**Kick-off: wheeled inspection robot for substations**

A grid operator wants a wheeled robot that patrols its outdoor high-voltage yards and reads gauges and hot joints with two cameras. It will run the fleet and pay for every repair. Volume is 200 a year.

**Needs**
- Paths are concrete, with a magnetic strip and buried tags already laid. The robot turns round on a path 1 m wide, climbs 20° ramps, parks there with power off and clears 45 mm objects between its wheels.
- At most 900 mm long, 650 wide and 1,150 high with the cameras in any position; at most 110 kg.
- Reaches 3 km/h. Makes a controlled stop within 1 m, and stops when touched at front or rear.
- Runs five hours at 300 W average on 36 V.
- Works outdoors from −10 to 60 °C, to IP54.
- Carries the operator's zoom camera (52 × 60 × 82 mm body, 300 g) and thermal imager (46 × 46 × 62 mm body, 260 g), at least 750 mm up when level. Both look all round, straight up and straight down, at 30°/s or faster, and hold their aim without power. Night rounds need light.
- Charges at the existing docks: two sprung contacts, 10 mm wide, 264 and 290 mm above the floor, 10 A. They sit up to 15 mm ahead of the robot's foremost point, with 15 mm sideways parking error.
- A dead robot can be pushed away or lifted. Any one lifting point takes 900 N.
- The operator's fitters change a wheel or a camera on site in 30 minutes with hand tools.

**Cost:** build cost of €12,000, without the cameras.

**Shop:** we have what a builder of special vehicles normally has: machining, fabrication, finishing, assembly and electronics. Outside suppliers cover castings, forgings, mouldings, profiles, printing, rubber and gears.

**Design reasoning**

**What the ramp and the narrow path ask**

I size at the 110 kg limit. On 20° the robot pulls back with 110 × 9.81 × sin 20° = 369 N. With 280 mm tyres that is 26 N m for each side, or 28 with rolling drag.

Turning on a 1 m path decides the layout. A steered axle with a 360 mm wheelbase and 30° of lock turns about a point 624 mm from the middle, so the outer front corner sweeps a circle of 2.1 m. Four fixed wheels, steered by driving the sides differently, turn on the spot. The furthest corner is then 480 mm from the centre, a circle of 0.96 m.

The price is scrub. With friction of 0.7, turning takes about 0.7 × 1,079 N × 0.18 m = 136 N m, or 41 N m a side over the 462 mm track. A wheelbase of 460 would raise that to 53, so I keep it at 360. There is no suspension. The paths are concrete, and pneumatic tyres take the joints.

**Two motors for four wheels**

Four hub drives look simple. On rigid axles, though, a wheel can lift, and its neighbour must then carry the whole side. All four would need full size, which the cost aim speaks against. Instead, one 400 W servo on a 40:1 right-angle reducer drives one wheel of each side, and a 30 mm wide toothed belt drives the other.

- Torque: 1.27 N m × 40 × 0.8 = 40.6 N m lasting and 64 at peak. This covers the ramp, and turns use a little of the peak.
- Coupling: rated 60 N m lasting and 120 at peak.
- Speed: 3,000 / 40 = 75 rpm, or 1.1 m/s.
- Parking brake: 0.7 × 40 = 28 N m a side, against 26.

The worst wheel load comes in a turn with two wheels carrying everything: 540 N up and about 380 N sideways at the ground. Two 6205 bearings, 23 mm apart, then see about 3.6 kN on the outer one. The belt's peak pull, 64 N m / 38 mm = 1.7 kN, can bring the inner one to 5.2 kN, against a static rating near 7.8. The C45 stub axle carries 60 N m at its 20 mm wheel seat, 76 MPa before notches. Fatigue at its shoulder and keyway is still to be worked out. The wheel rims are sand cast, with a pressed steel bush for key and nut.

**A bare frame under a dropped-on shell**

Two 8 mm aluminium side plates carry axles, gearmotors and battery. Both bearing-housing seats of a plate are bored in one set-up. Sawn bars tie the plates together. The alternative, a load-bearing shell, would put weld distortion into the axle lines.

The shell is 2 mm 5052 sheet, cut, folded, welded and powder coated. A moulded body would need tools over 600 mm long, paid for by only 200 bodies a year. The shell drops over the frame with 2 mm to spare each side and lands on foam. A folded black tub and two flat aprons close the underside. Lifting eyes are 6 mm S700MC plate.

**Holding two cameras on target**

Each camera gets its own pod, one on each side of a central head, so they balance across the pan axis. A sheet pedestal puts the lenses 838 mm up. One housing for both would be simpler, but a fault would then take both cameras out for repair.

Pods of about 4 kg each, 160 mm out, need about 1 N m to reach 40°/s in 0.2 s. A 20 m/s wind on one pod adds about 2 N m. A 30 mm imbalance in tilt adds under 3. Each axis has a stepper, a 2:1 belt and a 60:1 worm: 0.18 N m × 120 × 0.48 = 10 N m at 40°/s. A planetary gear would be more efficient but needs a brake to hold with power off. The worm's lead angle is 4.8°, so it holds while friction stays above about 0.08.

Pan is endless, through a 24-way slip ring. Tilt leads run in the shaft's 12 mm bore, and a stop arm with rubber buffers ends the travel.

The head housing is sand cast, since a die-casting tool does not pay at this volume. Its side covers are milled. Both pod tubes are sawn from one extrusion, with milled ends and a turned lamp below.

**Reaching the dock**

The plug must stay behind the bumper on patrol. A 100 mm push rod carries two copper bars, at 264 and 290 mm height, to 20 mm ahead of the safety edge. The bars are 56 mm wide, so a 10 mm contact may sit 23 mm off centre. A blocking diode keeps them dead while driving. The plug runs in a printed nylon well that ends on foam, so the body stays shut.

**Stopping without tipping**

Clamping the brakes at full speed could throw the robot forward on a ramp. The stop loop therefore makes the drives slow at 0.7 m/s²: 1.1² / 1.4 = 0.86 m, in 1.6 s. After 2 s a timer drops the power and the brakes. Near an obstacle, ultrasonic rangers cut speed to 0.15 m/s. Stopping then takes 16 mm plus reaction, within the safety edge's 29 mm of further travel. At the tips of its cut-back ends only 29 − 25 = 4 mm are left, which is too little.

**Energy and heat**

A 36 V, 50 Ah lithium iron phosphate battery holds 1,800 Wh, six hours at 300 W. It sits low between the axles. Two filtered fans should pass about 55 m³/h, which carries off 100 W at 6 K over 60 °C air. The battery may discharge up to 70 °C, 4 K more; heat from the sun is not in this sum and must be added. Head and pods are closed, with a membrane vent, desiccant and window heaters.

**Bought parts**

Motors, reducers, bearings, belts, worm wheels, battery, most electronics, sensors and glass are bought, so the operator can source most wearing parts.

**Building and repairing it**

The sides are built flat, joined by the bars, then take battery, tub, trays and wheels. The shell follows, then the pedestal with its finished head.

For a wheel, two nuts free the fender, which lifts 11 mm off its hooks, and one M16 nut holds the wheel. A pod comes off by its rear cap, its plugs and one collar screw, with the window still sealed. Drive belts are tightened from outside. Replacing one is slower: the tub and both gearmotors come out first.

**Check against the brief**

- Size: met. 808 × 568 mm against 900 × 650; 1,008 high at the worst tilt, against 1,150. The pods sweep a radius of about 272, inside the fenders.
- Mass: 93 kg by summing the pieces, under 110; to be weighed.
- Turning: met, 2 × √(259² + 404²) = 960 mm. The safety edges' ends are cut back 25 mm; left square, they would make it 2 × √(284² + 404²) = 988 mm. Torque on rough concrete, and drift within the 20 mm left each side, to be tested.
- Ramp: climbing and parking met by calculation; parking has 8% in hand before gear losses. Those losses help a parked brake, 28 / 0.8 = 35 N m a side against 26, so it stays at 0.7 N m; a stronger one would bite harder in a supply loss. Parking at full weight is to be tested.
- Clearance: 53 mm under the floor sensors on unsagged tyres; met while the tyres sag less than 8 mm, to be tested.
- Strip and tags: reading to be tested.
- Speed: met, 4 km/h against 3.
- Stopping distance: 0.86 m by calculation, which leaves 0.12 s for the drives to react; that and grip on ramps are to be tested.
- Touch stop: width met, 568 mm against 2 × 281 = 562 over the tyres. Edges 280 mm wide would leave the wheel tracks bare, and a foot would fit under them at 133 mm. These hang 85 mm up. A 20° ramp, which the tyre meets 25 mm ahead of its axle and the edge 224 mm ahead, stands (224 − 25) × tan 20° = 72 mm high there; the rest, about 12 mm, is for the tyres' sag, to be tested. A toe still fits under. Whether a shoe stops the robot before the tyre reaches it, at the cut-back ends too, is to be tested. On the outer 15 mm of each end the edge is pressed flat before the robot stands, even from 0.15 m/s; how hard that strikes a leg is to be tested as well. For those ends the speed near obstacles must first drop below √(1.4 × 0.004) = 0.075 m/s, less for reaction.
- Five hours: six by calculation; to be tested in the cold.
- −10 to 60 °C and IP54: to be tested. The battery charges only up to 55 °C, which with 6 K inside means air below about 49 °C and misses the 60: may charging wait for cooler hours?
- Cameras: both bodies fit, the larger 79 mm across its corners in a pod 116 wide inside. Height (838 mm against 750) and speed (40°/s against 30) met, range missed straight down, where each looks onto the robot's own body. Pods hung clear of it would span 2 × (284 + 65) = 698 mm, over the 650 allowed: does the buyer need the ground straight below? The rod antenna ends 740 mm up, 98 mm under the lenses and at most 200 mm ahead of them. That is 26° down, where a zoom block sees some 20°; at 860 mm it would cross each camera's level view at one bearing. Its radio reach is to be tested. Unpowered hold under vibration and night lighting to be tested.
- Dock: reach met, 20 mm against 15, and sideways error, 23 against 15. Height isn't shown: the 18 mm bars leave a contact 10 mm high (18 − 10) / 2 = 4 mm for the tyres' sag. Once that is measured, the plug must be raised to suit.
- Recovery: a handle releases both brakes; the push needed against the reducers is to be tested. At 900 N an eye's corner is estimated at 330 MPa. S355 would yield at 355, too close for lifting, and thicker plate would push the aprons into the shell's hem; 6 mm of S700MC steel yields at 700 MPa, 2.1 times the stress. As the stress is an estimate, an eye still needs a proof test, and the pull on its two M5 screws a sum.
- 30-minute repairs: to be tested.
- Cost: not costed; a priced parts list must show the €12,000 before release. Two motors, folded sheet, sand castings and the shared extrusion serve it.

One more weak spot: a total supply loss drops the brakes at speed. That is estimated safe only down to 15°, so steeper ramps are driven at 0.3 m/s. Even there the rear should lift by some 3°, which is to be tested.

The model that follows has no remedy for three misses: charging in air above 49 °C, the ground straight below, and the safety edges' ends. The buyer's answers on the first two and the lower speed for the third hold up its release.

design.py (build123d, millimetres) builds the pieces and their assembly, and ends with product, the parts list, where each made piece names the folder of its shop programs. Part 1 of 5:

FILE: design.py
"""Substation inspection robot: four fixed wheels, a welded sheet body and a pan-tilt head with two camera pods."""

import functools
import math

from build123d import *


# The front, with the charging plug and the black sensor hood, looks toward -y.
X, Y, Z = Vector(1, 0, 0), Vector(0, 1, 0), Vector(0, 0, 1)
UP, DOWN = (Align.CENTER, Align.CENTER, Align.MIN), (Align.CENTER, Align.CENTER, Align.MAX)
PITCH = {3: 0.5, 4: 0.7, 5: 0.8, 6: 1, 8: 1.25, 10: 1.5, 12: 1.5, 16: 2}  # ISO 261 threads, coarse but for M12
CLEAR = {3: 3.4, 4: 4.5, 5: 5.5, 6: 6.6, 8: 9}  # ISO 273 clearance holes
CLINCH_HOLE = {4: 5.4, 5: 6.4}  # for self-clinching nuts
KEY_W, KEY_DEEP, KEY_HUB = 6, 3.5, 2.8  # DIN 6885 keys 6 x 6
GEAR_KEY_W, GEAR_KEY_H, GEAR_KEY_DEEP, GEAR_KEY_HUB = 8, 7, 4, 3.3  # DIN 6885 keys 8 x 7, for the worm wheels' 25 bore
PRESS = 0.02  # what a pressed seat is under size
K5 = 0.01  # what a journal is over size under a pressed bearing
LEAD_IN = 0.5  # chamfer at the mouth of a seat
EDGE_BREAK = 0.3  # brushed by hand onto the cut edges of panels too large to tumble
FOAM, GAP, SPACER_D, SHIM_D = 1.5, 1, 10, 12  # a foam gasket, and the washers that limit its squeeze


def grid(xs, ys):
    return [(x, y) for x in xs for y in ys]


def both(*values):
    return [s * v for v in values for s in (-1, 1)]


def polar(r, *angles):
    return [(r * math.cos(math.radians(a)), r * math.sin(math.radians(a))) for a in angles]


def slope(degrees):
    return math.tan(math.radians(degrees))


PAN, TILT, WHEEL_TURN = 70, 14, (60, 84)

# Wheels
TYRE_D, TYRE_W, WHEELBASE, TRACK = 280, 100, 360, 462
AXLE_Y, AXLE_Z = WHEELBASE / 2, TYRE_D / 2
RIM_SEAT, RIM_D, RIM_W, RIM_LIP, RIM_BORE = 127, 155, 68, 7, 114  # 5 inch bead seat
RIM_FACE = RIM_W + RIM_LIP
HUB_D, HUB_BACK, HUB_SEAT, HUB_FACE, NUT_POCKET = 48, 21, 53, 60, 38
HUB_BUSH, BUSH_HEAD, BUSH_PRESS, BUSH_KNURL = 32, (37, 3), 0.04, (HUB_BACK + 8, HUB_SEAT - 7)  # steel, knurled and pressed into the rim
POCKET_FLOOR = HUB_SEAT - BUSH_HEAD[1]
RIM_DISH = [(68, RIM_FACE), (RIM_BORE / 2, RIM_FACE - 8), (HUB_D / 2, HUB_FACE)]
SPOKE_ARC, SPOKE_W, SPOKE_BACK, DRAFT = [(6, 16), (35, 12), (59, -2)], 9, 48, 1.5
RIM_SCREWS, RIM_BOSS, RING_T = polar(56, 0, 90, 180, 270), 12, 8
VALVE_AT, VALVE_SEAT, SPOT_FACE, AIR_Z, AIR_WAY = RIM_SCREWS[0], 65, 10, 36, (4.5, 3)  # through a screw boss to between the beads

# Frame; points on a side plate are (y, z)
FRAME_X, PLATE_T, FLOOR_Z, TUB_T = 170, 8, 73, 3
INSIDE_X = FRAME_X - PLATE_T
TUB_LINE = [(250, FLOOR_Z), (300, 123), (300, 159)]
BRIDGE_Z, BRIDGE_T, BRIDGE_Y, BRIDGE_REBATE = 376, 8, (-125, 155), 10
PLATE_LINE = [*TUB_LINE, (296, 202), (282, 216), (282, 258), (268, 338), (175, 338), (160, BRIDGE_Z)]
PLATE_WINDOWS = [((190, 120, 20), (0, 288)), *[((108, 48, 12), (y, 237)) for y in both(195)]]  # long, high, corner radius; middle
BAR = 20  # square cross members
END_BAR, MID_BAR, TOP_BAR = (290, 149), (121, 245), (268, 245)
BARS = [(s * y, z) for y, z in (MID_BAR, TOP_BAR) for s in (-1, 1)]
END_BAR_W, END_SCREWS = 36, (0, 18)  # two screws in each end keep the eyes from turning the bar
FRAME_SCREWS = BARS + grid(both(*[END_BAR[0] - y for y in END_SCREWS]), [END_BAR[1]])
BAR_HOLES = NEAR_HOLE, MID_HOLE, FAR_HOLE = 33, 85, 135
SHELF_Z, NOSE_Z = MID_BAR[1] + BAR / 2, END_BAR[1] + BAR / 2
EDGE_X = FRAME_X - PLATE_T / 2
TUB_SCREWS, TUB_END_Z, BRIDGE_SCREWS = both(70, 205), 140, (-100, 0, 100)
SHELL_SCREWS, SHELL_BUSH = grid(both(28), [182]), (8, 14, 1.5)  # bush: shank, flange, its thickness
FENDER_HOOKS, FENDER_LOCKS, FENDER_DROP, HOOK_L = grid(both(60, 258), [315]), grid(both(28), [207]), 11, 2.3
FENDER_STUDS = FENDER_HOOKS + FENDER_LOCKS
ANTENNA_SEAT, ANTENNA_WAY = (242, 361), (210, 362)  # the lead enters beside the bracket, above the fender's lift
ANTENNA_SCREWS = [(ANTENNA_SEAT[0] + y, ANTENNA_SEAT[1]) for y in both(10)]
GUIDE_Y, GUIDE_SCREWS, READER_AT, READER_SCREWS = 232, both(70), grid(both(85), [-125]), both(26)
DRAINS = grid([0], both(135))

# Axle cartridge, along its axis from the side plate's outer face
AXLE_BEARING, AXLE_SEAL = (25, 52, 15), (30, 47, 7)
BEARING_Z, SPACER_L = -2, 8
SHOULDER_Z = BEARING_Z + 2 * AXLE_BEARING[2] + SPACER_L
HOUSING_D, HOUSING_FLANGE, FLANGE_T, HOUSING_END = 62, 90, 8, 46
HOUSING_SCREWS = polar(38, 45, 135, 225, 315)
SEAT_D, AXLE_IN, AXLE_OUT, PULLEY_Z = 20, -79, 104, -47
IDLE_AXLE_IN = PULLEY_Z - 5  # leaves 31 behind the opposite reducer, which comes out of its coupling in 25
RIM_Z = TRACK / 2 - RIM_W / 2 - FRAME_X
AXLE_HUB, AXLE_NUT = RIM_Z + HUB_BACK, RIM_Z + HUB_SEAT - 2
AXLE_KEY, AXLE_KEYS = 25, (-64, -29, 63)
BIG_PULLEY_W, BIG_PULLEY_TEETH, BELT_TEETH, IDLER_D, IDLER_Z, IDLER_TRAVEL = 36, 30, 121, 80, 183.1, 24
SLIDE_W, SLIDE_T, SLIDE_Z, ANCHOR_Z = 42, 4, 128, 154  # heights of the jack blocks, under the hem between the wheels
JACK_BLOCK, JACK_HOLES, JACK_SCREW_AT = (36, 12, 18), both(12), 3.5

# Gearmotor, on the same axis
POSTS, POST_D, POST_L, MOTOR_PLATE = grid(both(35), both(56)), 16, 121, (90, 130, 8)
REDUCER_Z = -PLATE_T - POST_L - MOTOR_PLATE[2]
REDUCER_PILOT, REDUCER_SCREWS, REDUCER_L, SERVO_SEAT = 40, polar(26, 45, 135, 225, 315), 90, 55  # size 60 planetary flange
SERVO_SQUARE, SERVO_L, SERVO_SCREWS = 60, 150, polar(35, 45, 135, 225, 315)  # 60 mm servo flange
SERVO_PLUGS, COUPLING_D, COUPLING_L = (78, 107, 137), 55, 78  # plugs of windings, brake and encoder
CLIP_REACH, CLIP_W = AXLE_Y - POSTS[-1][0] + READER_AT[1][1], 8  # holds a tag reader's lead 26 off the coupling
WALL_UNIT, WALL_UNIT_AT = (100, 64), (198, 300)  # footprint of a servo drive or converter

# Battery and trays
PAD, PAD_X = (40, 200, 3), 85  # foam under each clamp, squeezed to 2
CLAMP_T, BATTERY_Z = 3, FLOOR_Z + 4
BATTERY = (228, 220, SHELF_Z - BATTERY_Z - 2)
CRADLE_X, CRADLE_TAB, CRADLE_LIP, CRADLE_TOP, CRADLE_SCREWS = 150, (26, 62), 96, 102, grid(both(38), [91])
BATTERY_PLUG_Z, BATTERY_DATA_Z = 215, 190
MOUNT_D, MOUNT_H, MOUNT_STUD, TRAY_T = 20, 15, 12, 4
TRAY, TRAY_NOTCH, TRAY_LEDGE, TRAY_Z = (310, 270), (44, 80), 12, SHELF_Z + MOUNT_H
MOUNTS = grid(both(FAR_HOLE), both(MID_BAR[0]))
COMPUTER, SWITCH, RADIO = ((130, 100), (-70, 55)), ((80, 66), (-95, -65)), ((80, 66), (95, -65))  # footprint, place
CHASSIS_BOARD, CHASSIS_BOARD_AT, BOARD_T, STANDOFF_H = (120, 120), (85, 45), 1.6, 8
CHASSIS_BOARD_HOLES = grid(both(CHASSIS_BOARD[0] / 2 - 4), both(CHASSIS_BOARD[1] / 2 - 4))
CHASSIS_PLUGS = {
    **dict(zip(("left ranger", "right ranger", "dock sensor", "front guide", "left reader", "right reader", "left drive"), grid(range(-42, 43, 14), [-54]))),
    **dict(zip(("slip ring", "computer", "right drive", "battery", "rear guide", "stop button", "contactor"), grid(range(-42, 43, 14), [54]))),
    **dict(zip(("push rod", "left brake", "right brake", "12 V", "head supply", "24 V"), grid([53], (-38, -24, -14, -2, 12, 28)))),
    **dict(zip(("lamp 1", "lamp 2", "stop timer", "fan 1", "fan 2", "front edge"), grid([-53], (-30, -16, -2, 10, 19, 31)))),
    **dict(zip(("rear ranger", "rear edge"), grid((12, 26), [44]))),
}
REAR_TRAY, REAR_TRAY_T = (300, 44), 6
CONTACTOR, FUSE, BUSBAR = ((52, 44), (-25, 0)), ((40, 26), (-97, 0)), ((91, 30), (70, 0))
CHARGE_GUARD = ((FAR_HOLE - MID_HOLE - 12, 26), ((FAR_HOLE + MID_HOLE) / 2, -TOP_BAR[0]))
STOP_TIMER = (CHARGE_GUARD[0], (-CHARGE_GUARD[1][0], -TOP_BAR[0]))
UNITS = {  # footprint, height, plugs, fins
    "Servo drive": (WALL_UNIT, 32, 5, 5), "Converter 24 V": (WALL_UNIT, 28, 3, 5), "Converter 12 V": (WALL_UNIT, 28, 4, 5),
    "Computer": (COMPUTER[0], 45, 6, 11), "Ethernet switch": (SWITCH[0], 26, 5, 0), "Radio bridge": (RADIO[0], 24, 3, 6),
    "Contactor": (CONTACTOR[0], 38, 4, 0), "Fuse": (FUSE[0], 18, 2, 0), "Distribution block": (BUSBAR[0], 20, 7, 0), "Charge guard": (CHARGE_GUARD[0], 18, 2, 0),
    "Stop timer": (STOP_TIMER[0], 53, 1, 0),
}

# Charging plug
PLUG_Z, PLUG_FRONT, PLUG, STROKE = 277, -320, (60, 48, 26), 100
CONTACT, CONTACT_Z, CONTACT_SUNK, ROD_X, ROD_D, ROD_L = (56, 18, 6), 13, 2, 22, 8, 160
SOLDER_HOLE, LEAD_TUBE, TUBE_SEAT = (14, 3.5), (6, 4, 150), 5.9  # a contact's lead runs back through a tube
PLUG_WAYS = [(SOLDER_HOLE[0], SOLDER_HOLE[1] + z) for z in (CONTACT_Z, -CONTACT_Z)]
GUIDE, CHARGER_T, PUSH_TUBE, PUSH_ROD = (80, 41, 30), 5, 20, 12
GUIDE_FLANGE, PLUG_FOAM, PLUG_SQUEEZE = (62, 5), 5, 1.5  # the guide's face, high and thick, and the foam on it close the well
SEAL_SEAT = (74, 1.5)  # a shallow slot across the guide's face, wide and deep
GUIDE_FRONT, PUSH_SCREWS = -TOP_BAR[0] - BAR / 2, (-104, -86)
PUSH_NOSE = GUIDE_FRONT - PLUG_FRONT - PLUG[2] + 12

# Shell
SHEET, SEAM, SIDE_GAP = 2, 0.3, 2  # the shell goes down over the bare frame with SIDE_GAP to spare
BODY_X, FRONT_X, HEM_Z, DECK_Z, REAR_Y = FRAME_X + SIDE_GAP + SHEET, 157, 169, 386, 316
FRONT_Y, LEAN, BROW_Z, BROW_Y, CORNER_L = -350, 10, 362, -269, 47
BROW_LAND = 3  # the brow's taper keeps this far from its two creases
FRONT = Plane((0, FRONT_Y, HEM_Z), X, (0, -1, slope(LEAN)))
COVER, COVER_X, COVER_TOP, COVER_LIP, HATCH = FRONT.offset(GAP), FRONT_X - 2, 193, (92, 18), (268, 144, 95)
COVER_SCREWS = grid(both(50, 146), [182]) + grid(both(146), (17, 99))
REAR, REAR_COVER, REAR_HATCH = Plane((0, REAR_Y, 250), -X, Y), (310, 152), (268, 108)  # for the fuses and the battery's plug
REAR_SCREWS = grid(both(50, 146), both(66)) + grid(both(146), [0])
WINDOW, WINDOW_V = (70, 89), 91
WELL_SCREWS = grid(both(24), both(51)) + grid(both(42), both(32))
WELL_DEEP, WELL_WALL, DOCK_SENSOR_V, PLUG_V = 20, 4, -26, PLUG_Z - COVER.from_local_coords((0, WINDOW_V)).Z
GRILLE, GRILLE_AT, SPEAKER_SCREWS = (74, 56, 0.8), (103, 47), grid(both(18), both(18))
DOME_AT, STOP_AT, SWITCH_Z, RELEASE_X = (92, 262), (-92, 262), 345, 55  # stop button, main switch and brake release
FAN, FAN_BORE, FANS, FAN_SCREWS, FILTER = (80, 25), 76, grid(both(92), [-10]), grid(both(35.75), both(35.75)), (86, 12)  # two 80 mm fans on the rear cover
REAR_RANGER, RANGER_HOLE = (0, -20), 48.5  # between the fans
BUMPER_X, BUMPER_Y, BUMPER_Z, BUMPER_H, BUMPER_SCREWS, BUMPER_WAY = 140, -359, 97, 80, (-250, -110, 0, 110, 250), 75
EDGE_DEEP, EDGE_H, EDGE_REACH, EDGE_CUT = 45, 24, 284, 25  # the safety edge switches after 4 mm, and gives 29 more before the front cover's ledge is met
EYE_AT, EYE_D, EYE_BORE, EYE_ROOT, EYE_T = (174, -340), 36, 22, 96, 6  # bumper, safety edge and eyes are the same at the rear
APRON_Z, APRON_WAY, BUSH_D = NOSE_Z + EYE_T, (BUMPER_WAY, -308), 9
APRON_Y, APRON_OVER, THICK_FOAM = TUB_LINE[1][0] + 1, 2, 3  # the hem comes down on foam all round
HEM_FOAM, HEM_SQUEEZE, HEM_ARCH = (8, 6), 1.6, 52.5  # along the sides: thick and high
EYE_FOOT = MID_HOLE - BAR / 2  # tow eyes and bumper fill the width under the apron
ANTENNA_AT, ANTENNA_FOOT, ANTENNA_TOP, BRACKET_T = (-203, -252), 383, 740, 4  # the top stays under the cameras' level view

# Fenders
FENDER_X, FENDER_Y, FENDER_HEM, FENDER_LOW = 284, 316, 250, 222
FENDER_APEX, FENDER_RAKE, FENDER_FALL, FENDER_CROWN = 360, 9, 7, 1000
ARCH_R, ARCH_Z = 141, 125

# Sensor hood; points are (y, z)
HOOD_X, HOOD_Z, HOOD_TOP = 168, DECK_Z + GAP, 472
HOOD_LINE = [(-241, HOOD_Z), (-266, HOOD_Z), (-291, HOOD_TOP), (-217, HOOD_TOP), (-150, HOOD_Z + SHEET), (-126, HOOD_Z + SHEET)]
HOOD_FACE = Plane((0, *HOOD_LINE[1]), X, (0, HOOD_Z - HOOD_TOP, HOOD_LINE[2][0] - HOOD_LINE[1][0]))
RANGERS, HOOD_LENS, HOOD_LAMPS = grid(both(102), [45]), (0, 64), grid(both(12), [36])
HOOD_SCREWS, HOOD_WAY, GROMMET_D = grid((-150, 0, 150), (-250, -135)), (0, -205), 56
GROMMET_WAYS = polar(14, 90, 162, 234, 306, 18)  # one for each cable

# Pedestal: half width, front y, rear y and height of each crease
FOOT_T, FOOT_X, FOOT_Y, TOP_T, TOP_Z = 6, 145, (-121, 150), 8, 647
FOOT_Z = DECK_Z + GAP
PEDESTAL = [(128, -104, 128, FOOT_Z + FOOT_T + 1.3), (106, -82, 102, 422), (89, -82, 86, TOP_Z - TOP_T)]
FOOT_SCREWS, TRUNK_WAY = grid(both(137), (-110, -27, 56, 139)), (190, 164, 9)
DOOR_Z, DOOR_SCREWS = (430, 637), grid(both(52), [627]) + grid(both(83), [568]) + grid(both(92), [452])
PEDESTAL_FACE = Plane((0, PEDESTAL[1][1], 0), X, -Y)
DOOR = PEDESTAL_FACE.offset(GAP)
OUTLETS = [Plane((0, *PEDESTAL[1][2:]), -X, (0, PEDESTAL[2][3] - PEDESTAL[1][3], PEDESTAL[1][2] - PEDESTAL[2][2])).location * Pos(0, v) for v in (62, 156)]  # for the fans' air

# Pan axis, by height over the floor
NECK_D, NECK_TOP_D, NECK_BORE, NECK_FLOOR, NECK_TOP, NECK_PILOT = 166, 160, 144, 657, 703, 72
NECK_SCREWS, SPINDLE_SCREWS, SLIP_RING_SCREWS = polar(64, 45, 135, 225, 315), polar(29, 45, 135, 225, 315), polar(17.5, 0, 120, 240)
VENT_ANGLE, VENT_Z, DRAIN_D = -30, (670, 694), 3  # these air the neck's cup; the head has a vent of its own
PAN_BEARING, PAN_SEAL, PAN_BEARING_Z = (40, 68, 15), (45, 62, 8), 685  # the matched rings lie against each other, which sets their preload
PAN_WHEEL_Z = PAN_BEARING_Z + 2 * PAN_BEARING[2]
SPINDLE_PILOT, SPINDLE_FOOT, SPINDLE_TOP, SHAFT_D, SHAFT_BORE, SLIP_RING_ROOM = 46, TOP_Z - 3, 763, 25, 12, 702
SPINDLE_BORE, ROTOR_TUBE, ROTOR_NOSE, ROTOR_TUBE_Z = 13, (11, 9), 8, (691, 773)  # the slip ring's leads turn inside a tube
FORK_BOSS, FORK_Z, FORK_T, FORK_REACH, FORK_NUT, FORK_NUT_X = 24, (765, 778), 4, (38, 46), (4, 7, 2.2), 9.4
PAN_HUB_D, PAN_HUB_FLANGE, PAN_HUB_FOOT, SEAM_Z = 80, 150, 682, 704
PAN_CAP_D, PAN_CAP_Z, PAN_CAP_GAP, PAN_SHOULDER, PAN_CAP_SCREWS = 90, 673, 0.1, 60, polar(39.5, *range(15, 360, 60))  # the gap is filled with sealant
PAN_HUB_SCREWS = polar(56, 0, 45, 135, 180, 225, 315)
FLOOR_PAD_D, FLOOR_PAD_H = 136, 2  # machined seat of the worm carrier and the encoder, over the cast floor

# Head, from the crossing of its axes
TILT_Z, HEAD_X, DRUM_R, BOX_Y, HEAD_BASE, HEAD_FLOOR, HEAD_WALL, COVER_T = 821, 84, 102, 81, -110, -100, 5, 5
HOUSING_X = HEAD_X - COVER_T
HEAD_SCREWS, HEAD_BOSS, HEAD_DOWELS, DOWEL_D, DOWEL_HOLE = polar(95, 15, 90, 165) + grid(both(76), [-104]), 12, grid(both(52), [-106]), 4, 4.1
CORNER_BOSS_L = 16  # between their screw bosses the floor's corners are cored out
TILT_BEARING, TILT_SEAL, COVER_BOSS, COVER_PAD, SEAL_LIP = (25, 47, 12), (25, 40, 5), 20, 13, (32, 2)  # lip: bore and thickness
TILT_BEARING_X, SHAFT_X, HEAD_KEY, SHORT_KEY, CABLE_SLOT, CABLE_SLOT_Z = HEAD_X - COVER_BOSS, 122, 20, 14, (46, 10), -12
STOP_R, STOP_ARM_T, STOP_PIN, STOP_PIN_IN, BUFFER_D, BUFFERS = 40, 16, (8, 28), 8, 12, polar(35, 21, 159)
HEAD_BOARD, HEAD_BOARD_Z = (92, 50), 55
HEAD_BOARD_HOLES = grid(both(HEAD_BOARD[0] / 2 - 4), both(HEAD_BOARD[1] / 2 - 4))
HEAD_PLUGS = {
    **dict(zip(("pan encoder", "tilt encoder", "slip ring", "lamp 1", "lamp 2", "wiper"), grid((-31, -18, -3, 11, 20, 31), [-18]))),
    **dict(zip(("pan motor", "camera in", "camera", "imager", "imager in", "tilt motor"), grid((-22, -7.5, -2.5, 2.5, 7.5, 22), [19]))),
}
ENCODER_D, ENCODER_W, READER_R, READER_HOLES = 51, 10, 48, both(10)
HEAD_VENT = Plane((40, BOX_Y, -84), X, Y).location  # in the rear wall
READER_W = 30

# Worm drive of both axes, along the worm
MODULE, WHEEL_TEETH, WORM_D, WORM_L, BACKLASH = 1.25, 60, 15, 30, 0.05
LEAD_ANGLE = math.degrees(math.asin(MODULE / WORM_D))
WORM_LEAD = math.pi * MODULE / math.cos(math.radians(LEAD_ANGLE))
WHEEL_PITCH_R = WHEEL_TEETH * WORM_LEAD / (2 * math.pi)
CENTRES = WHEEL_PITCH_R + WORM_D / 2
WHEEL_HUB, WHEEL_HUB_L, WHEEL_FACE, WHEEL_SPACER, RING_BOSS = 44, 16, 10, 3, 31
WHEEL_L, WHEEL_KEY_Z = WHEEL_HUB_L + WHEEL_FACE + WHEEL_SPACER, (WHEEL_HUB_L + WHEEL_FACE) / 2
WHEEL_SCREW = Plane((WHEEL_HUB / 2, 0, 9), z_dir=X).location  # M5, over the keyway
WHEEL_D, THROAT_R, HOB_R = 79, 6, WORM_D / 2 + 1.25 * MODULE  # the hob is a copy of the worm, with tip clearance
WHEEL_MID = WHEEL_HUB_L + WHEEL_FACE / 2
WORM_BEARING, WORM_BEARINGS, WORM_END, WORM_NECK = (8, 22, 7), (-33, 28), 56, 11
WORM_BORE, WORM_SHIM = WORM_BEARING[1] + 0.02, 0.5  # the outer rings slide in, on retaining compound; the shim is chosen to take up the end play
CARRIER_X, CARRIER_Y, CARRIER_Z, CARRIER_SCREW_X, CARRIER_SCREWS = (-14, 23), 15, 35, 17, both(14)
WHEEL_WINDOW = (WHEEL_FACE + 5, 51)
STEPPER_PLATE_T, STEPPER_PLATE_SCREWS = 4, grid([CARRIER_SCREW_X], both(9))
STEPPER_AT, STEPPER_SQUARE, STEPPER_L, STEPPER_PILOT, STEPPER_SCREWS = (15, 57.8), 42.3, 48, 22, grid(both(15.5), both(15.5))  # NEMA 17, 26 clear of the tilt shaft

# Pods, from the lens axis, with z along the view
POD_X, POD_RISE, POD_R, POD_SIDE, POD_BASE, POD_FLAT = 160, 17, 65, -34, -71, 38
POD_WALL, POD_SIDE_WALL, POD_FLOOR, POD_BACK, POD_FRONT, GASKET = 3.5, 7, 7, -139, 129, 0.8
POD_SCREWS, GROOVE = polar(57, 45, 135) + grid(both(35), [-62]), (4, 2.5)
BEZEL_T, BEZEL_RIM, VISOR_L, VISOR_WALL, VISOR_RAKE, CAP_T = 10, 2, 28, 3, 20, 8
BEZEL_Z = POD_FRONT + GASKET
APERTURE, PANE_D, PANE_LIP, SLED_SCREWS, SLED_Y, CAMERA_SCREWS = 76, 84, 3, polar(47, *range(0, 360, 60)), -56, (-40, -80)
GERMANIUM_D, WIPER_AT, WIPER_PARK, WIPER_SWEEP, WIPER_L = 40, (-47, -24), -12, 80, 72
BLADE, BLADE_PRESS = (18, WIPER_L + 6), 0.5  # the blade's ends, and how far the pane bends its lip
FLANGE_D, FLANGE_L, FLANGE_PILOT, FLANGE_SCREWS = 70, 10, 36, grid(both(9), both(25))
FLANGE_X, FLANGE_BORE = POD_X - POD_R - FLANGE_L, 22
COLLAR, COLLAR_SCREW = (28, 48, 15), (-19, 6)  # a clamping collar squeezes the hub's slit end on the shaft; its screw looks to the pod's open rear
FLANGE_HUB = SHAFT_X - FLANGE_X
COLLAR_Z, SLIT_L = FLANGE_HUB - COLLAR[2], COLLAR[2] + 3
FLANGE_RING, RING_GROOVE = (22, 4), (1, 6)  # an O-ring on the shaft keeps the rain from the keyway; its groove, from the flange's face
RING_POCKET, RING_LEAD_IN = (28.4, 8), (0.9, 1.6)  # the pocket clears the keyway's corners and squeezes the ring by 20%; its floor stops on the shaft
SHAFT_STOP = FLANGE_X + RING_POCKET[1]
HEATER, DESICCANT, CAP_RECESS = (62, 74, 0.3), (70, 10), 5
LAMP_D, LAMP_FLAT, LAMP_BACK, LAMP_L, LAMP_BORE, LAMP_DEEP = 62, 29, -10, 114, 52, 32
LAMP_GLASS, LAMP_OPENING = (24, 27), 38  # the glass's faces, from the floor of the bore
LAMP_SCREWS, LAMP_WAY = (11, 30), 50


# ---------------------------------------------------------------- features


def at(point, z=Z, x=None):
    return (Plane(point, z_dir=z) if x is None else Plane(point, x, z)).location


def on(face, points):
    """Places at points of a face, which is a height, a plane or a place."""
    face = Pos(0, 0, face) if isinstance(face, (int, float)) else face.location if isinstance(face, Plane) else face
    return [face * Pos(*point) for point in points]


def under(height, points):
    return [at((*point, height), -Z, X) for point in points]


def moved(points, by):
    return [(x + by[0], y + by[1]) for x, y in points]


def outline(points, radius=0, plane=Plane.XY):
    area = sum(a[0] * b[1] - a[1] * b[0] for a, b in zip(points, [*points[1:], points[0]]))
    with BuildSketch(plane) as sketch:
        Polygon(*(points if area > 0 else points[::-1]), align=None)
        if radius:
            fillet(sketch.vertices(), radius)
    return sketch.sketch


def mirrored(points):
    """A right half, closed by its mirror image."""
    return [*points, *[(-x, y) for x, y in points[::-1] if x]]


def window(wide, high, middle=0, radius=4, plane=Plane.XY):
    return outline(mirrored(grid([wide / 2], (middle - high / 2, middle + high / 2))), radius, plane)


def section(points):
    """The half section (radius, z) of a round piece."""
    return outline(points, plane=Plane.XZ)


def centre_hole(z):
    """60 degrees, in the lower end of a shaft."""
    return [(0, z + 2.5), (2.5 * slope(30), z)]


def drill(places, d, depth):
    with Locations(*places):
        Cylinder(d / 2, depth, align=DOWN, mode=Mode.SUBTRACT)


def blind(places, d, depth, core, deep):
    """A tapped or reamed hole over its drilled core, which ends in the drill's point."""
    drill(places, d, depth)
    drill(places, core, deep)
    with Locations(*[place * Pos(0, 0, -deep) for place in places]):
        Cone(0, core / 2, 0.3 * core, align=DOWN, mode=Mode.SUBTRACT)


def tap(places, d, depth):
    blind(places, d, depth, d - PITCH[d], depth + 2 * PITCH[d])


def countersink(places, d, depth):
    """For ISO 10642 heads."""
    drill(places, CLEAR[d], depth)
    with Locations(*places):
        Cone(d / 2, 1.12 * d, 0.62 * d, align=DOWN, mode=Mode.SUBTRACT)


def lead_in(places, d):
    with Locations(*places):
        Cone(d / 2 - LEAD_IN, d / 2 + LEAD_IN, 2 * LEAD_IN, align=DOWN, mode=Mode.SUBTRACT)


def pin_seats(places, d, depth):
    """Reamed under size for ISO 2338 pins."""
    blind(places, d - PRESS, depth, d - 0.2, depth)


def keyseats(d, length, heights, width=KEY_W, deep=KEY_DEEP):
    with BuildSketch(Plane.YZ.offset(d / 2 - deep)) as seats:
        with Locations(*[(0, z) for z in heights]):
            SlotOverall(length, width, rotation=90)
    extrude(seats.sketch, deep, mode=Mode.SUBTRACT)


def keyway(d, width=KEY_W, deep=KEY_HUB):
    Box(d / 2 + deep, width, 400, align=(Align.MIN, Align.CENTER, Align.CENTER), mode=Mode.SUBTRACT)


def block(x, y, z, mode=Mode.ADD):
    """A box between two values of x, y and z."""
    with Locations((sum(x) / 2, sum(y) / 2, sum(z) / 2)):
        Box(abs(x[1] - x[0]), abs(y[1] - y[0]), abs(z[1] - z[0]), mode=mode)


def rod(d, z0, z1, places=((0, 0),), mode=Mode.ADD):
    with Locations(*[(x, y, min(z0, z1)) for x, y in places]):
        Cylinder(d / 2, abs(z1 - z0), align=UP, mode=mode)


def strip(rows):
    """The facets of a sheet whose bends all run along x: rows of half width, y and z."""
    return [[(-w, y, z), (w, y, z), (w2, y2, z2), (-w2, y2, z2)] for (w, y, z), (w2, y2, z2) in zip(rows, rows[1:])]


def fold(facets, t, radius=None):
    """Sheet of thickness t behind anticlockwise facets, bent wherever two of them share an edge."""
    radius = radius or t
    facets = [[Vector(p) for p in facet] for facet in facets]
    sides = [list(zip(f, f[1:] + f[:1])) for f in facets]
    normals = [sum((a.cross(b) for a, b in side), Vector()).normalized() for side in sides]
    hinges = [(i, j, a, b) for i in range(len(facets)) for j in range(i) for a, b in sides[i] if (b, a) in sides[j]]
    solids = []
    for i, j, a, b in hinges:
        along, angle = (b - a).normalized(), normals[i].get_angle(normals[j])
        into = {i: normals[i].cross(along), j: along.cross(normals[j])}
        reach = radius + t if normals[i].dot(into[j]) < 0 else -radius
        setback, ends = abs(reach) * slope(angle / 2), {}
        for k, way in into.items():
            kept, ends[k] = [], []
            for p, q in zip(facets[k], facets[k][1:] + facets[k][:1]):
                u, v = (p - a).dot(way) - setback, (q - a).dot(way) - setback
                kept += [p] * (u > 0)
                if (u > 0) != (v > 0):
                    kept.append(p + (q - p) * (u / (u - v)))
                    ends[k].append(((kept[-1] - a).dot(along), len(kept) - 1))
            facets[k] = kept
        low, high = max(min(e)[0] for e in ends.values()), min(max(e)[0] for e in ends.values())
        for k in into:
            for (s, index), end in zip(sorted(ends[k]), (low, high)):
                if abs(s - end) < 2 * t:
                    facets[k][index] += along * (end - s)
        start = a + into[i] * setback
        edge = [start + along * s - normals[i] * depth for s, depth in ((low, 0), (high, 0), (high, t), (low, t))]
        solids.append(Solid.revolve(Face(Wire.make_polygon(edge)), angle, Axis(start - normals[i] * reach, normals[i].cross(normals[j]))))
    solids += [Solid.extrude(Face(Wire.make_polygon(f)), n * -t) for f, n in zip(facets, normals)]
    return solids[0].fuse(*solids[1:], tol=1e-5).clean()


def brushed(blank, shortest=20):
    """A panel with its cut edges broken on both faces; round holes stay square for the clinch parts. The break of the shortest edges is not drawn"""
    with BuildPart() as panel:
        add(blank)
        normals = {}
        for face in panel.faces():
            for edge in face.edges().filter_by(lambda edge: edge.length > shortest and not edge.is_closed):
                normals.setdefault(edge, []).append(face.normal_at(edge @ 0.5))
        chamfer([edge for edge, (one, other) in normals.items() if one.get_angle(other) > 60], EDGE_BREAK)
    return panel.part


def inset(line, by):
    """The corners of an open line, moved to its right."""
    ways = [(Vector(b) - Vector(a)).normalized().cross(Z) for a, b in zip(line, line[1:])]
    points = [Vector(p) + (u + v) * (by / (1 + u.dot(v))) for p, u, v in zip(line, ways[:1] + ways, ways + ways[-1:])]
    return [(p.X, p.Y) for p in points]


def gasket(outer, opening=None, screws=(), spacer=SPACER_D, t=FOAM):
    """Self-adhesive foam at its free thickness; it holds the spacer washers captive."""
    with BuildPart() as foam:
        extrude(outer, t)
        if opening:
            extrude(opening, t, mode=Mode.SUBTRACT)
        if screws:
            drill(on(t, screws), spacer, t)
    return foam.part


def unit_screws(size, place=(0, 0)):
    """The holes in the two feet of a cased unit."""
    return moved(grid(both(size[0] / 2 + 6), both(size[1] / 2 - 8) if size[1] > 50 else [0]), place)


# ---------------------------------------------------------------- frame


def make_side_plate():
    driven, free = (-AXLE_Y, AXLE_Z), (AXLE_Y, AXLE_Z)
    with BuildPart() as plate:
        extrude(outline(mirrored(PLATE_LINE), 6), -PLATE_T)
        with BuildSketch():
            for size, middle in PLATE_WINDOWS:
                with Locations(middle):
                    RectangleRounded(*size)
            with Locations(*grid(JACK_HOLES, [SLIDE_Z])):
                SlotCenterToCenter(IDLER_TRAVEL, 5.8, rotation=90)
        extrude(amount=-PLATE_T, mode=Mode.SUBTRACT)
        drill(on(0, (driven, free)), HOUSING_D, PLATE_T)
        drill(on(0, moved(HOUSING_SCREWS, driven) + moved(HOUSING_SCREWS, free)), 6, PLATE_T)
        countersink(on(0, FRAME_SCREWS + moved(POSTS, driven)), 6, PLATE_T)
        drill(on(0, SHELL_SCREWS + grid(JACK_HOLES, [ANCHOR_Z])), 5, PLATE_T)
        drill(on(0, CRADLE_SCREWS), CLEAR[5], PLATE_T)
        for y in both(WALL_UNIT_AT[0]):
            drill(on(0, unit_screws(WALL_UNIT, (y, WALL_UNIT_AT[1]))), 4, PLATE_T)
        tap([at((y, FLOOR_Z, -PLATE_T / 2), -Y) for y in TUB_SCREWS], 4, 11)
        tap([at((s * TUB_LINE[1][0], TUB_END_Z, -PLATE_T / 2), X * s) for s in (-1, 1)], 4, 11)
        tap([at((y, BRIDGE_Z, -PLATE_T / 2), Y) for y in BRIDGE_SCREWS], 4, 11)
    return plate.part


def make_cross_member():
    with BuildPart() as bar:
        Box(2 * INSIDE_X, BAR, BAR)
        drill(on(BAR / 2, grid(both(*BAR_HOLES), [0])), 5, BAR)
        tap([at((s * INSIDE_X, 0, 0), X * s) for s in (-1, 1)], 6, 15)
    return bar.part


def make_end_bar():
    """Carries a bumper and two eyes; y runs inward from their screws."""
    with BuildPart() as bar:
        block(both(INSIDE_X), (-BAR / 2, END_BAR_W - BAR / 2), both(BAR / 2))
        drill(on(BAR / 2, grid(both(*BAR_HOLES), [0])), 5, BAR)
        tap([at((s * INSIDE_X, y, 0), X * s) for s in (-1, 1) for y in END_SCREWS], 6, 15)
    return bar.part


def tub_screws():
    floor = under(FLOOR_Z - TUB_T, grid(both(EDGE_X), TUB_SCREWS))
    return floor + [at((x, s * (TUB_LINE[1][0] + TUB_T), TUB_END_Z), Y * s) for s in (-1, 1) for x in both(EDGE_X)]


def sensor_screws():
    return on(FLOOR_Z, grid(GUIDE_SCREWS, both(GUIDE_Y)) + [(x + dx, y) for x, y in READER_AT for dx in READER_SCREWS])


def tub_blank():
    line = [(-y, z) for y, z in TUB_LINE[::-1]] + TUB_LINE
    with BuildPart() as tub:
        add(fold(strip([(FRAME_X + 4, y, z) for y, z in line]), TUB_T))
        drill(tub_screws() + sensor_screws(), CLEAR[4], TUB_T)
        drill(on(FLOOR_Z, READER_AT + grid([0], both(GUIDE_Y))), 12.5, TUB_T)  # the sensors' glands
        drill(on(FLOOR_Z, DRAINS), BUSH_D, TUB_T)
    return tub.part


def make_tub():
    return brushed(tub_blank())


def make_bridge():
    with BuildPart() as bridge:
        extrude(outline(grid([FRAME_X], BRIDGE_Y) + grid([-FRAME_X], BRIDGE_Y[::-1]), 4), BRIDGE_T)
        with BuildSketch():
            with Locations((0, 15)):
                RectangleRounded(220, 200, 25)
        extrude(amount=BRIDGE_T, mode=Mode.SUBTRACT)
        for s in (-1, 1):  # rebates that keep the screw heads under the deck
            block((s * (FRAME_X - BRIDGE_REBATE), s * FRAME_X), BRIDGE_Y, (BRIDGE_T / 2, BRIDGE_T), Mode.SUBTRACT)
        drill(on(BRIDGE_T, grid(both(EDGE_X), BRIDGE_SCREWS)), CLEAR[4], BRIDGE_T)
        drill(on(BRIDGE_T, FOOT_SCREWS), 6, BRIDGE_T)
    return bridge.part


def bumper_screws():
    return [at((x, BUMPER_Y + EYE_T, BUMPER_Z), Y) for x in BUMPER_SCREWS]


def make_bumper_bar():
    """Its face hangs below the eyes and reaches out before the tyres. 400 N on one end of the safety edge gives 150 MPa where the arm begins."""
    back, waist, foot = BAR / 2 - END_BAR[0], 55, EYE_FOOT - SEAM
    shelf = [(BUMPER_X, BUMPER_Y), (BUMPER_X, BUMPER_Y + 18), (waist, -330), (waist, -APRON_Y), (foot, -APRON_Y), (foot, back)]
    low = APRON_Z - BUMPER_H
    face = [[(x, BUMPER_Y, z) for x, z in mirrored([(EDGE_REACH, low), (EDGE_REACH, low + 30), (BUMPER_X, APRON_Z - 17), (BUMPER_X, APRON_Z)])]]
    with BuildPart() as bar:
        add(fold([*face, [(x, y, APRON_Z) for x, y in mirrored(shelf)]], EYE_T, 1.5 * EYE_T))
        drill(on(APRON_Z, grid(both(NEAR_HOLE), [-END_BAR[0]])), CLEAR[5], EYE_T)
        drill(bumper_screws(), CLEAR[4], EYE_T)
        drill([at((BUMPER_WAY, BUMPER_Y + EYE_T, BUMPER_Z), Y)], 6, EYE_T)
    return bar.part


def make_tow_eye():
    """Its arm widens under the apron. Half the robot on one eye, 450 N, gives 100 MPa, and 165 in the corner at the side plate."""
    back, seam, side = END_BAR_W - BAR / 2 - END_BAR[0], BAR / 2 - END_BAR[0], INSIDE_X - SEAM
    arm = moved(polar(EYE_D / 2 - 1, 232, 35), EYE_AT)
    with BuildPart() as eye:
        with BuildSketch():
            Polygon((FAR_HOLE - 15, back), (EYE_FOOT, seam), (EYE_FOOT, -APRON_Y), (EYE_ROOT, -APRON_Y), *arm, (side, -APRON_Y), (side, back), align=None)
            with Locations(EYE_AT):
                Circle(EYE_D / 2)
        extrude(amount=EYE_T)
        drill(on(EYE_T, [EYE_AT]), EYE_BORE, EYE_T)
        drill(on(EYE_T, grid((MID_HOLE, FAR_HOLE), [-END_BAR[0]])), CLEAR[5], EYE_T)
    return eye.part


NOSE_LINE = [(FRONT_X + APRON_OVER, FRONT_Y - APRON_OVER), (BODY_X + APRON_OVER, -APRON_Y)]
TAIL_X, TAIL_Y, TAIL_WAY = BODY_X + APRON_OVER, REAR_Y + APRON_OVER, (-APRON_WAY[0], -APRON_WAY[1])
TAB_X, TAB_Y = INSIDE_X - 5, APRON_Y - 3  # a tab at each end of the aprons' foam presses on the side plate's raked edge


def make_front_apron():
    """Closes the body between the tub and the nose"""
    between = INSIDE_X - SEAM
    with BuildPart() as apron:
        extrude(outline(mirrored([*NOSE_LINE, (between, -APRON_Y), (between, BAR / 2 - END_BAR[0])]), 1), SHEET)
        drill(on(SHEET, grid(both(*BAR_HOLES), [-END_BAR[0]])), CLEAR[5], SHEET)
        drill(on(SHEET, [APRON_WAY]), BUSH_D, SHEET)
    return apron.part


def make_rear_apron():
    """Closes the body between the tub and the rear wall"""
    between = INSIDE_X - SEAM
    with BuildPart() as apron:
        extrude(outline(mirrored([(between, END_BAR[0] - BAR / 2), (between, APRON_Y), (TAIL_X, APRON_Y), (TAIL_X, TAIL_Y)]), 1), SHEET)
        drill(on(SHEET, grid(both(*BAR_HOLES), [END_BAR[0]])), CLEAR[5], SHEET)
        drill(on(SHEET, [TAIL_WAY]), BUSH_D, SHEET)
    return apron.part


def make_nose_gasket():
    (front, nose), wide = NOSE_LINE[0], 10
    outer, inner = [*NOSE_LINE, (FRAME_X, -APRON_Y), (FRAME_X, -TAB_Y)], [(front - wide, nose + wide), (TAB_X, -TAB_Y)]
    return gasket(outline(mirrored(outer), 1), outline(mirrored(inner)), t=THICK_FOAM)


def make_tail_gasket():
    """Notched round the bush of the rear safety edge's lead"""
    notch = moved(mirrored(grid([BUSH_D / 2 + 1], (-BUSH_D, BUSH_D / 2 + 0.3))), TAIL_WAY)
    outer = [(TAB_X, APRON_Y), (TAB_X, TAB_Y), (FRAME_X, TAB_Y), (FRAME_X, APRON_Y), (TAIL_X, APRON_Y), (TAIL_X, TAIL_Y)]
    return gasket(outline(mirrored(outer), 1), outline(notch, 2), t=THICK_FOAM)


def make_side_gasket():
    """Stuck on the side plate under the hem, which comes down into its upper edge; it runs over the axle housings."""
    (thick, high), top, axles = HEM_FOAM, HEM_Z + HEM_SQUEEZE, grid(both(AXLE_Y), [AXLE_Z])
    with BuildSketch() as band:
        with Locations((0, top - high / 2)):
            Rectangle(2 * APRON_Y, high)
        with Locations(*axles):
            Circle(HEM_ARCH + HEM_SQUEEZE)
            Circle(HEM_ARCH + HEM_SQUEEZE - high, mode=Mode.SUBTRACT)
        with Locations((0, top - high)):
            Rectangle(2 * APRON_Y, top, align=(Align.CENTER, Align.MAX), mode=Mode.SUBTRACT)
    return gasket(band.sketch, t=thick)


def make_bracket_gasket():
    """Between the shell and the antenna's bracket, round its screws."""
    return gasket(outline(moved(mirrored(grid([20], (-8, 12))), ANTENNA_SEAT), 3), screws=ANTENNA_SCREWS)


# ---------------------------------------------------------------- wheel drive


def make_bearing_housing():
    bore, seal, out, flange = AXLE_BEARING[1] / 2, AXLE_SEAL[1] / 2, HOUSING_D / 2, HOUSING_FLANGE / 2
    pilot, groove = out - 0.02, 27.5  # groove for a DIN 472 ring 52 x 2
    inside = [(seal + 0.5, HOUSING_END), (seal, HOUSING_END - 0.5), (seal, SHOULDER_Z), (bore, SHOULDER_Z), (bore, BEARING_Z),
              (groove, BEARING_Z), (groove, BEARING_Z - 2.15), (bore, BEARING_Z - 2.15), (bore, 0.5 - PLATE_T), (bore + 0.5, -PLATE_T)]
    outside = [(pilot - 0.5, -PLATE_T), (pilot, 0.5 - PLATE_T), (pilot, 0), (flange, 0), (flange, FLANGE_T - 0.5), (flange - 0.5, FLANGE_T),
               (out, FLANGE_T), (out, HOUSING_END - 1), (out - 1, HOUSING_END)]
    with BuildPart() as housing:
        revolve(section(inside + outside), Axis.Z)
        drill(on(FLANGE_T, HOUSING_SCREWS), CLEAR[6], FLANGE_T)
    return housing.part


def bearing_spacer(d, length):
    with BuildPart() as spacer:
        rod(d - 0.2, 0, length)
        rod(d - 6, 0, length, mode=Mode.SUBTRACT)
    return spacer.part


def make_axle_spacer():
    return bearing_spacer(AXLE_BEARING[1], SPACER_L)


def make_axle_sleeve():
    """Between the inner rings, so that the axle is pressed in with no force on the balls."""
    return bearing_spacer(AXLE_BEARING[0] + 6.2, SPACER_L)


def stub_axle(end, keys):
    seat, journal, collar = SEAT_D / 2 - 0.01, (AXLE_BEARING[0] + K5) / 2, AXLE_SEAL[0] / 2
    step, hub, nut = PULLEY_Z + BIG_PULLEY_W, AXLE_HUB, AXLE_NUT
    line = [*centre_hole(end), (seat - 1, end), (seat, end + 1),
            (seat, PULLEY_Z - 1.3), (9.5, PULLEY_Z - 1.3), (9.5, PULLEY_Z), (seat, PULLEY_Z),  # DIN 471 ring 20 x 1.2
            (seat, step), (journal - 0.5, step), (journal, step + 0.5),
            (journal, BEARING_Z - 1.3), (11.95, BEARING_Z - 1.3), (11.95, BEARING_Z), (journal, BEARING_Z),  # DIN 471 ring 25 x 1.2
            (journal, SHOULDER_Z), (collar - 0.5, SHOULDER_Z), (collar, SHOULDER_Z + 1.5), (collar, hub), (seat, hub), (seat, nut - 1), (seat - 1, nut),
            (6.5, nut), (6.5, nut + 4), (8, nut + 4), (8, AXLE_OUT - 1.5), (6.5, AXLE_OUT), (0, AXLE_OUT)]  # M16 with its relief
    with BuildPart() as axle:
        revolve(section(line), Axis.Z)
        keyseats(SEAT_D, AXLE_KEY, keys)
    return axle.part


def make_axle():
    return stub_axle(AXLE_IN, AXLE_KEYS)


def make_idle_axle():
    return stub_axle(IDLE_AXLE_IN, AXLE_KEYS[1:])


def make_idler_slide():
    """From the middle of its travel it takes up 5.9 mm of belt and lets out 4.4; it covers its slots all the way."""
    low, high = SLIDE_Z - IDLER_TRAVEL - 8, IDLER_Z + 17
    with BuildPart() as slide:
        extrude(window(SLIDE_W, high - low, (high + low) / 2), -SLIDE_T)
        drill(on(0, grid(JACK_HOLES, [SLIDE_Z])), 5, SLIDE_T)
        countersink(on(0, [(0, IDLER_Z)]), 5, SLIDE_T)
    return slide.part


def make_jack_block():
    """One clamps the slide and carries the jack screw; another, turned over, is fast to the side plate and takes the screw's tip."""
    wide, high, deep = JACK_BLOCK
    with BuildPart() as jack:
        Box(wide, high, deep, align=UP)
        drill(on(deep, grid(JACK_HOLES, [0])), CLEAR[5], deep)
        drill([at((JACK_SCREW_AT, high / 2, deep / 2), Y)], 5, high)
    return jack.part

def make_motor_post():
    with BuildPart() as post:
        rod(POST_D, 0, POST_L)
        chamfer(post.edges().filter_by(GeomType.CIRCLE), 0.5)
        tap([Pos(0, 0, POST_L), *under(0, [(0, 0)])], 6, 15)
    return post.part


def make_motor_plate():
    wide, high, thick = MOTOR_PLATE
    with BuildPart() as plate:
        with BuildSketch():
            RectangleRounded(wide, high, 8)
        extrude(amount=thick)
        drill([Pos(0, 0, thick)], REDUCER_PILOT, thick)
        drill(on(thick, POSTS), CLEAR[6], thick)
        countersink(on(thick, REDUCER_SCREWS), 5, thick)
    return plate.part


def spoke_section(z, grow):
    with BuildSketch(Plane.XY.offset(z)) as sketch:
        SlotArc(Edge.make_three_point_arc(*SPOKE_ARC), SPOKE_W + 2 * grow)
    return sketch.sketch


def rim_spider(top):
    """The cast hub, spokes and screw bosses, which widen by their draft up to a height."""
    grow = lambda z: (z - HUB_FACE) * slope(DRAFT)
    with BuildPart() as spoke:
        loft([spoke_section(z, grow(z)) for z in (SPOKE_BACK, top)], ruled=True)
        with Locations((*RIM_SCREWS[0], -2)):
            Cone(RIM_BOSS / 2, RIM_BOSS / 2 + (top + 2) * slope(DRAFT), top + 2, align=UP)
    with BuildPart() as spider:
        with Locations((0, 0, HUB_BACK - 2)):
            Cone(HUB_D / 2 + grow(HUB_BACK - 2), HUB_D / 2 + grow(top), top - HUB_BACK + 2, align=UP)
        with PolarLocations(0, len(RIM_SCREWS)):
            add(spoke.part)
        roots = spider.edges().filter_by(GeomType.LINE, reverse=True).filter_by(lambda edge: edge.bounding_box().size.Z > 10)
        fillet(roots.filter_by(lambda edge: math.hypot(edge.center().X, edge.center().Y) < RIM_BORE / 2 - 5), 2.5)
    return spider.part


def rim_blank():
    """The half section of all that is turned on a rim."""
    seat, lip, bore, pocket = RIM_SEAT / 2, RIM_D / 2, (HUB_BUSH - BUSH_PRESS) / 2, NUT_POCKET / 2
    return [(bore, HUB_BACK), (HUB_D / 2 + 4, HUB_BACK), (HUB_D / 2 + 4, 0), (seat - 1, 0), (seat, 1), (seat, RIM_W - 2), (seat + 2, RIM_W), (lip - 1.5, RIM_W),
            (lip, RIM_W + 1.5), (lip, RIM_FACE - 1.5), (lip - 1.5, RIM_FACE), *RIM_DISH, (pocket, HUB_FACE), (pocket, POCKET_FLOOR), (bore + 0.5, POCKET_FLOOR), (bore, POCKET_FLOOR - 0.5)]


def rim_barrel(top, bottom=-2):
    """The cast inner face of the barrel, as a line from top to bottom."""
    return [(RIM_BORE / 2 + (RIM_DISH[1][1] - z) * slope(DRAFT) - 0.5, z) for z in (top, bottom)]


def make_rim():
    top = RIM_FACE + 2
    with BuildPart() as rim:
        revolve(section([*rim_barrel(top), (RIM_D, -2), (RIM_D, top)]), Axis.Z)
        add(rim_spider(top))
        revolve(section(rim_blank()), Axis.Z, mode=Mode.INTERSECT)
        tap(under(0, RIM_SCREWS), 5, 14)
        drill(on(RIM_FACE, [VALVE_AT]), SPOT_FACE, RIM_FACE - VALVE_SEAT)
        tap(on(VALVE_SEAT, [VALVE_AT]), 8, 15)
        blind(on(RIM_FACE, [VALVE_AT]), AIR_WAY[0], RIM_FACE - AIR_Z + 3, AIR_WAY[0], RIM_FACE - AIR_Z + 3)
        drill([at((RIM_SEAT / 2, 0, AIR_Z), X)], AIR_WAY[1], RIM_SEAT / 2 - VALVE_AT[0])
    return rim.part


def make_hub_bush():
    """Takes the key and the nut's clamp, steel on steel. The nut's 100 N m press it on the axle's shoulder with 31 kN, which alone carries 59 N m."""
    r, head, bore = HUB_BUSH / 2, BUSH_HEAD[0] / 2, SEAT_D / 2
    line = [(bore + 0.5, HUB_BACK), (r - 0.5, HUB_BACK), (r, HUB_BACK + 0.5), (r, POCKET_FLOOR), (head, POCKET_FLOOR), (head, HUB_SEAT - 0.5), (head - 0.5, HUB_SEAT),
            (bore, HUB_SEAT), (bore, HUB_BACK + 0.5)]
    with BuildPart() as bush:
        revolve(section(line), Axis.Z)
        keyway(SEAT_D)
    return bush.part


def make_rim_ring():
    with BuildPart() as ring:
        rod(RIM_D, -RING_T, 0)
        rod(98, -RING_T, 0, mode=Mode.SUBTRACT)
        countersink(under(-RING_T, RIM_SCREWS), 5, RING_T)
    return ring.part


# ---------------------------------------------------------------- battery cradle, trays and charging plug


def make_battery_cradle():
    """Hangs between the side plates, clear of the tub; it is lowered with the battery on a jack."""
    (near, far), y, z = CRADLE_TAB, BATTERY[1] / 2 + 0.5, BATTERY_Z
    x = INSIDE_X - CLAMP_T
    floor = [(u, v, z) for u, v in mirrored([(CRADLE_X, -y), (CRADLE_X, -far), (x, -far), (x, far), (CRADLE_X, far), (CRADLE_X, y)])]
    lips = [[(-s * CRADLE_X, s * y, z), (s * CRADLE_X, s * y, z), (s * CRADLE_X, s * y, CRADLE_LIP), (-s * CRADLE_X, s * y, CRADLE_LIP)] for s in (-1, 1)]
    tabs = [[(s * x, s * far, z), (s * x, -s * far, z), (s * x, -s * far, CRADLE_TOP), (s * x, s * far, CRADLE_TOP)] for s in (-1, 1)]
    with BuildPart() as cradle:
        add(fold([floor, *lips, *tabs], CLAMP_T))
        extrude(window(150, 140, 0, 20, Plane.XY.offset(z)), -CLAMP_T, mode=Mode.SUBTRACT)
        for s in (-1, 1):
            block((s * CRADLE_X, s * FRAME_X), both(near), (FLOOR_Z, CRADLE_TOP), Mode.SUBTRACT)  # passes the idler's slide
            drill([at((s * x, *point), X * -s) for point in CRADLE_SCREWS], CLINCH_HOLE[5], CLAMP_T)
    return cradle.part


def make_battery_clamp():
    x, y = BATTERY[0] / 2 + CLAMP_T, MID_BAR[0] + BAR / 2
    top = [(x - 52, -y), (x, -y), (x, -90), (x, 90), (x, y), (x - 52, y)]
    with BuildPart() as clamp:
        add(fold([[(u, v, CLAMP_T) for u, v in top], [(x, 90, CLAMP_T), (x, -90, CLAMP_T), (x, -90, -28), (x, 90, -28)]], CLAMP_T))
        drill(on(CLAMP_T, grid([MID_HOLE], both(MID_BAR[0]))), CLEAR[5], CLAMP_T)
    return clamp.part


def make_electronics_tray():
    (wide, long), (notch, deep) = TRAY, TRAY_NOTCH
    with BuildPart() as tray:
        extrude(outline(mirrored([(notch / 2, deep - long / 2), (notch / 2, -long / 2), (wide / 2, -long / 2), (wide / 2, long / 2)]), 6), TRAY_T)
        with BuildSketch():  # lets air under the units
            for size, place in (COMPUTER, SWITCH, RADIO, (CHASSIS_BOARD, CHASSIS_BOARD_AT)):
                with Locations(place):
                    RectangleRounded(size[0] - 2 * TRAY_LEDGE, size[1] - 2 * TRAY_LEDGE, 10)
        extrude(amount=TRAY_T, mode=Mode.SUBTRACT)
        drill(on(TRAY_T, MOUNTS), CLEAR[5], TRAY_T)
        drill(on(TRAY_T, [p for unit in (COMPUTER, SWITCH, RADIO) for p in unit_screws(*unit)]), 4, TRAY_T)
        drill(on(TRAY_T, moved(CHASSIS_BOARD_HOLES, CHASSIS_BOARD_AT)), 3, TRAY_T)
    return tray.part


def make_power_tray():
    with BuildPart() as tray:
        with BuildSketch():
            RectangleRounded(*REAR_TRAY, 6)
        extrude(amount=REAR_TRAY_T)
        drill(on(REAR_TRAY_T, grid(both(FAR_HOLE), [0])), CLEAR[5], REAR_TRAY_T)
        drill(on(REAR_TRAY_T, [p for unit in (CONTACTOR, FUSE, BUSBAR) for p in unit_screws(*unit)]), 4, REAR_TRAY_T)
    return tray.part


def make_charger_base():
    wide, mid = GUIDE[0] / 2 + 2, -MID_BAR[0]
    line = [(wide, GUIDE_FRONT), (wide, GUIDE_FRONT + 36), (26, GUIDE_FRONT + 50), (26, mid - 22), (wide, mid - 10), (wide, mid + 12), (20, PUSH_SCREWS[1] + 12)]
    with BuildPart() as base:
        extrude(outline(mirrored(line), 4), CHARGER_T)
        drill(on(CHARGER_T, grid(both(NEAR_HOLE), (mid, -TOP_BAR[0]))), CLEAR[5], CHARGER_T)
        countersink(under(0, grid([0], PUSH_SCREWS)), 4, CHARGER_T)
    return base.part


def make_plug_guide():
    """The front seat of the push rod; z runs forward from the back of its flange."""
    (wide, high, long), (tall, thick) = GUIDE, GUIDE_FLANGE
    foot = SHELF_Z + CHARGER_T - PLUG_Z
    with BuildPart() as guide:
        block(both(wide / 2), (foot, foot + high), (-long, 0))
        block(both(wide / 2), both(tall / 2), (0, thick + SEAL_SEAT[1]))
        block(both(SEAL_SEAT[0] / 2), both(tall / 2), (thick, thick + SEAL_SEAT[1]), Mode.SUBTRACT)
        drill(on(thick, [(0, 0)]), PUSH_TUBE + 0.2, long + thick)
        drill(on(thick, grid(both(ROD_X), [0])), ROD_D + 0.1, long + thick)
        drill(on(thick, PLUG_WAYS), LEAD_TUBE[0] + 0.5, long + thick)
        drill([at((x, foot + high, -BAR / 2), Y) for x in both(NEAR_HOLE)], CLEAR[5], high)
    return guide.part


def make_plug_head():
    wide, high, long = PLUG
    with BuildPart() as head:
        with BuildSketch():
            RectangleRounded(wide, high, 3)
        extrude(amount=-long)
        for z in both(CONTACT_Z):
            block(both(wide / 2), (z - CONTACT[1] / 2 - 0.1, z + CONTACT[1] / 2 + 0.1), (-CONTACT_SUNK, 0), Mode.SUBTRACT)
        drill(on(0, grid(both(ROD_X), both(CONTACT_Z))), CLEAR[4], long)
        drill(on(0, PLUG_WAYS), TUBE_SEAT, long)
        drill(on(0, grid((-ROD_X, 0, ROD_X), [0])), CLEAR[3], long)
        drill(on(0, grid((-ROD_X, 0, ROD_X), [0])), 6, 10)
        drill(under(-long, grid(both(ROD_X), [0])), ROD_D + 0.1, 12)
        drill(under(-long, [(0, 0)]), PUSH_ROD + 0.1, 12)
    return head.part


def make_contact_bar():
    with BuildPart() as bar:
        Box(*CONTACT, align=UP)
        drill(on(CONTACT[2], grid(both(ROD_X), [0])), 4, CONTACT[2])
        blind(under(0, [SOLDER_HOLE]), 2, 4, 2, 4)
    return bar.part


WELL_LEVEL = Rot(LEAN, 0, 0)  # the plug's own direction, seen from the leaning front


def make_plug_well():
    """Its tunnel holds the plug and ends on the guide's foam, so that the body is shut wherever the plug stands."""
    wide, high = WINDOW
    tunnel = GUIDE_FRONT - GUIDE_FLANGE[1] - PLUG_FOAM + PLUG_SQUEEZE - COVER.from_local_coords((0, WINDOW_V)).Y
    with BuildPart() as well:
        with BuildSketch():
            RectangleRounded(wide + 26, high + 26, 6)
        extrude(amount=-10)
        with Locations(WELL_LEVEL * Pos(0, 0, -WELL_DEEP - WELL_WALL)):
            Box(wide + 6, high + 6, 40, align=UP)
        with Locations(WELL_LEVEL * Pos(0, PLUG_V)):
            Box(PLUG[0] + 3 + 2 * WELL_WALL, PLUG[1] + 3 + 2 * WELL_WALL, tunnel, align=DOWN)
        split(bisect_by=Plane.XY, keep=Keep.BOTTOM)
        with Locations(WELL_LEVEL * Pos(0, 0, -WELL_DEEP)):
            Box(wide, high - 1, 40, align=UP, mode=Mode.SUBTRACT)
        with Locations(WELL_LEVEL * Pos(0, PLUG_V)):
            Box(PLUG[0] + 3, PLUG[1] + 3, 2 * tunnel, mode=Mode.SUBTRACT)
        drill([WELL_LEVEL * Pos(0, DOCK_SENSOR_V)], 18.5, 30)
        drill(on(0, WELL_SCREWS), 2.3, 10)
    return well.part


def make_plug_seal():
    """Clamped between the guide's face and the rim of the well, it wipes the rods and tubes"""
    with BuildPart() as pad:
        extrude(window(SEAL_SEAT[0], GUIDE_FLANGE[0], 0, 1), PLUG_FOAM)
        for points, d in (([(0, 0)], PUSH_ROD), (grid(both(ROD_X), [0]), ROD_D), (PLUG_WAYS, LEAD_TUBE[0])):
            drill(on(PLUG_FOAM, points), d - 0.6, PLUG_FOAM)
    return pad.part
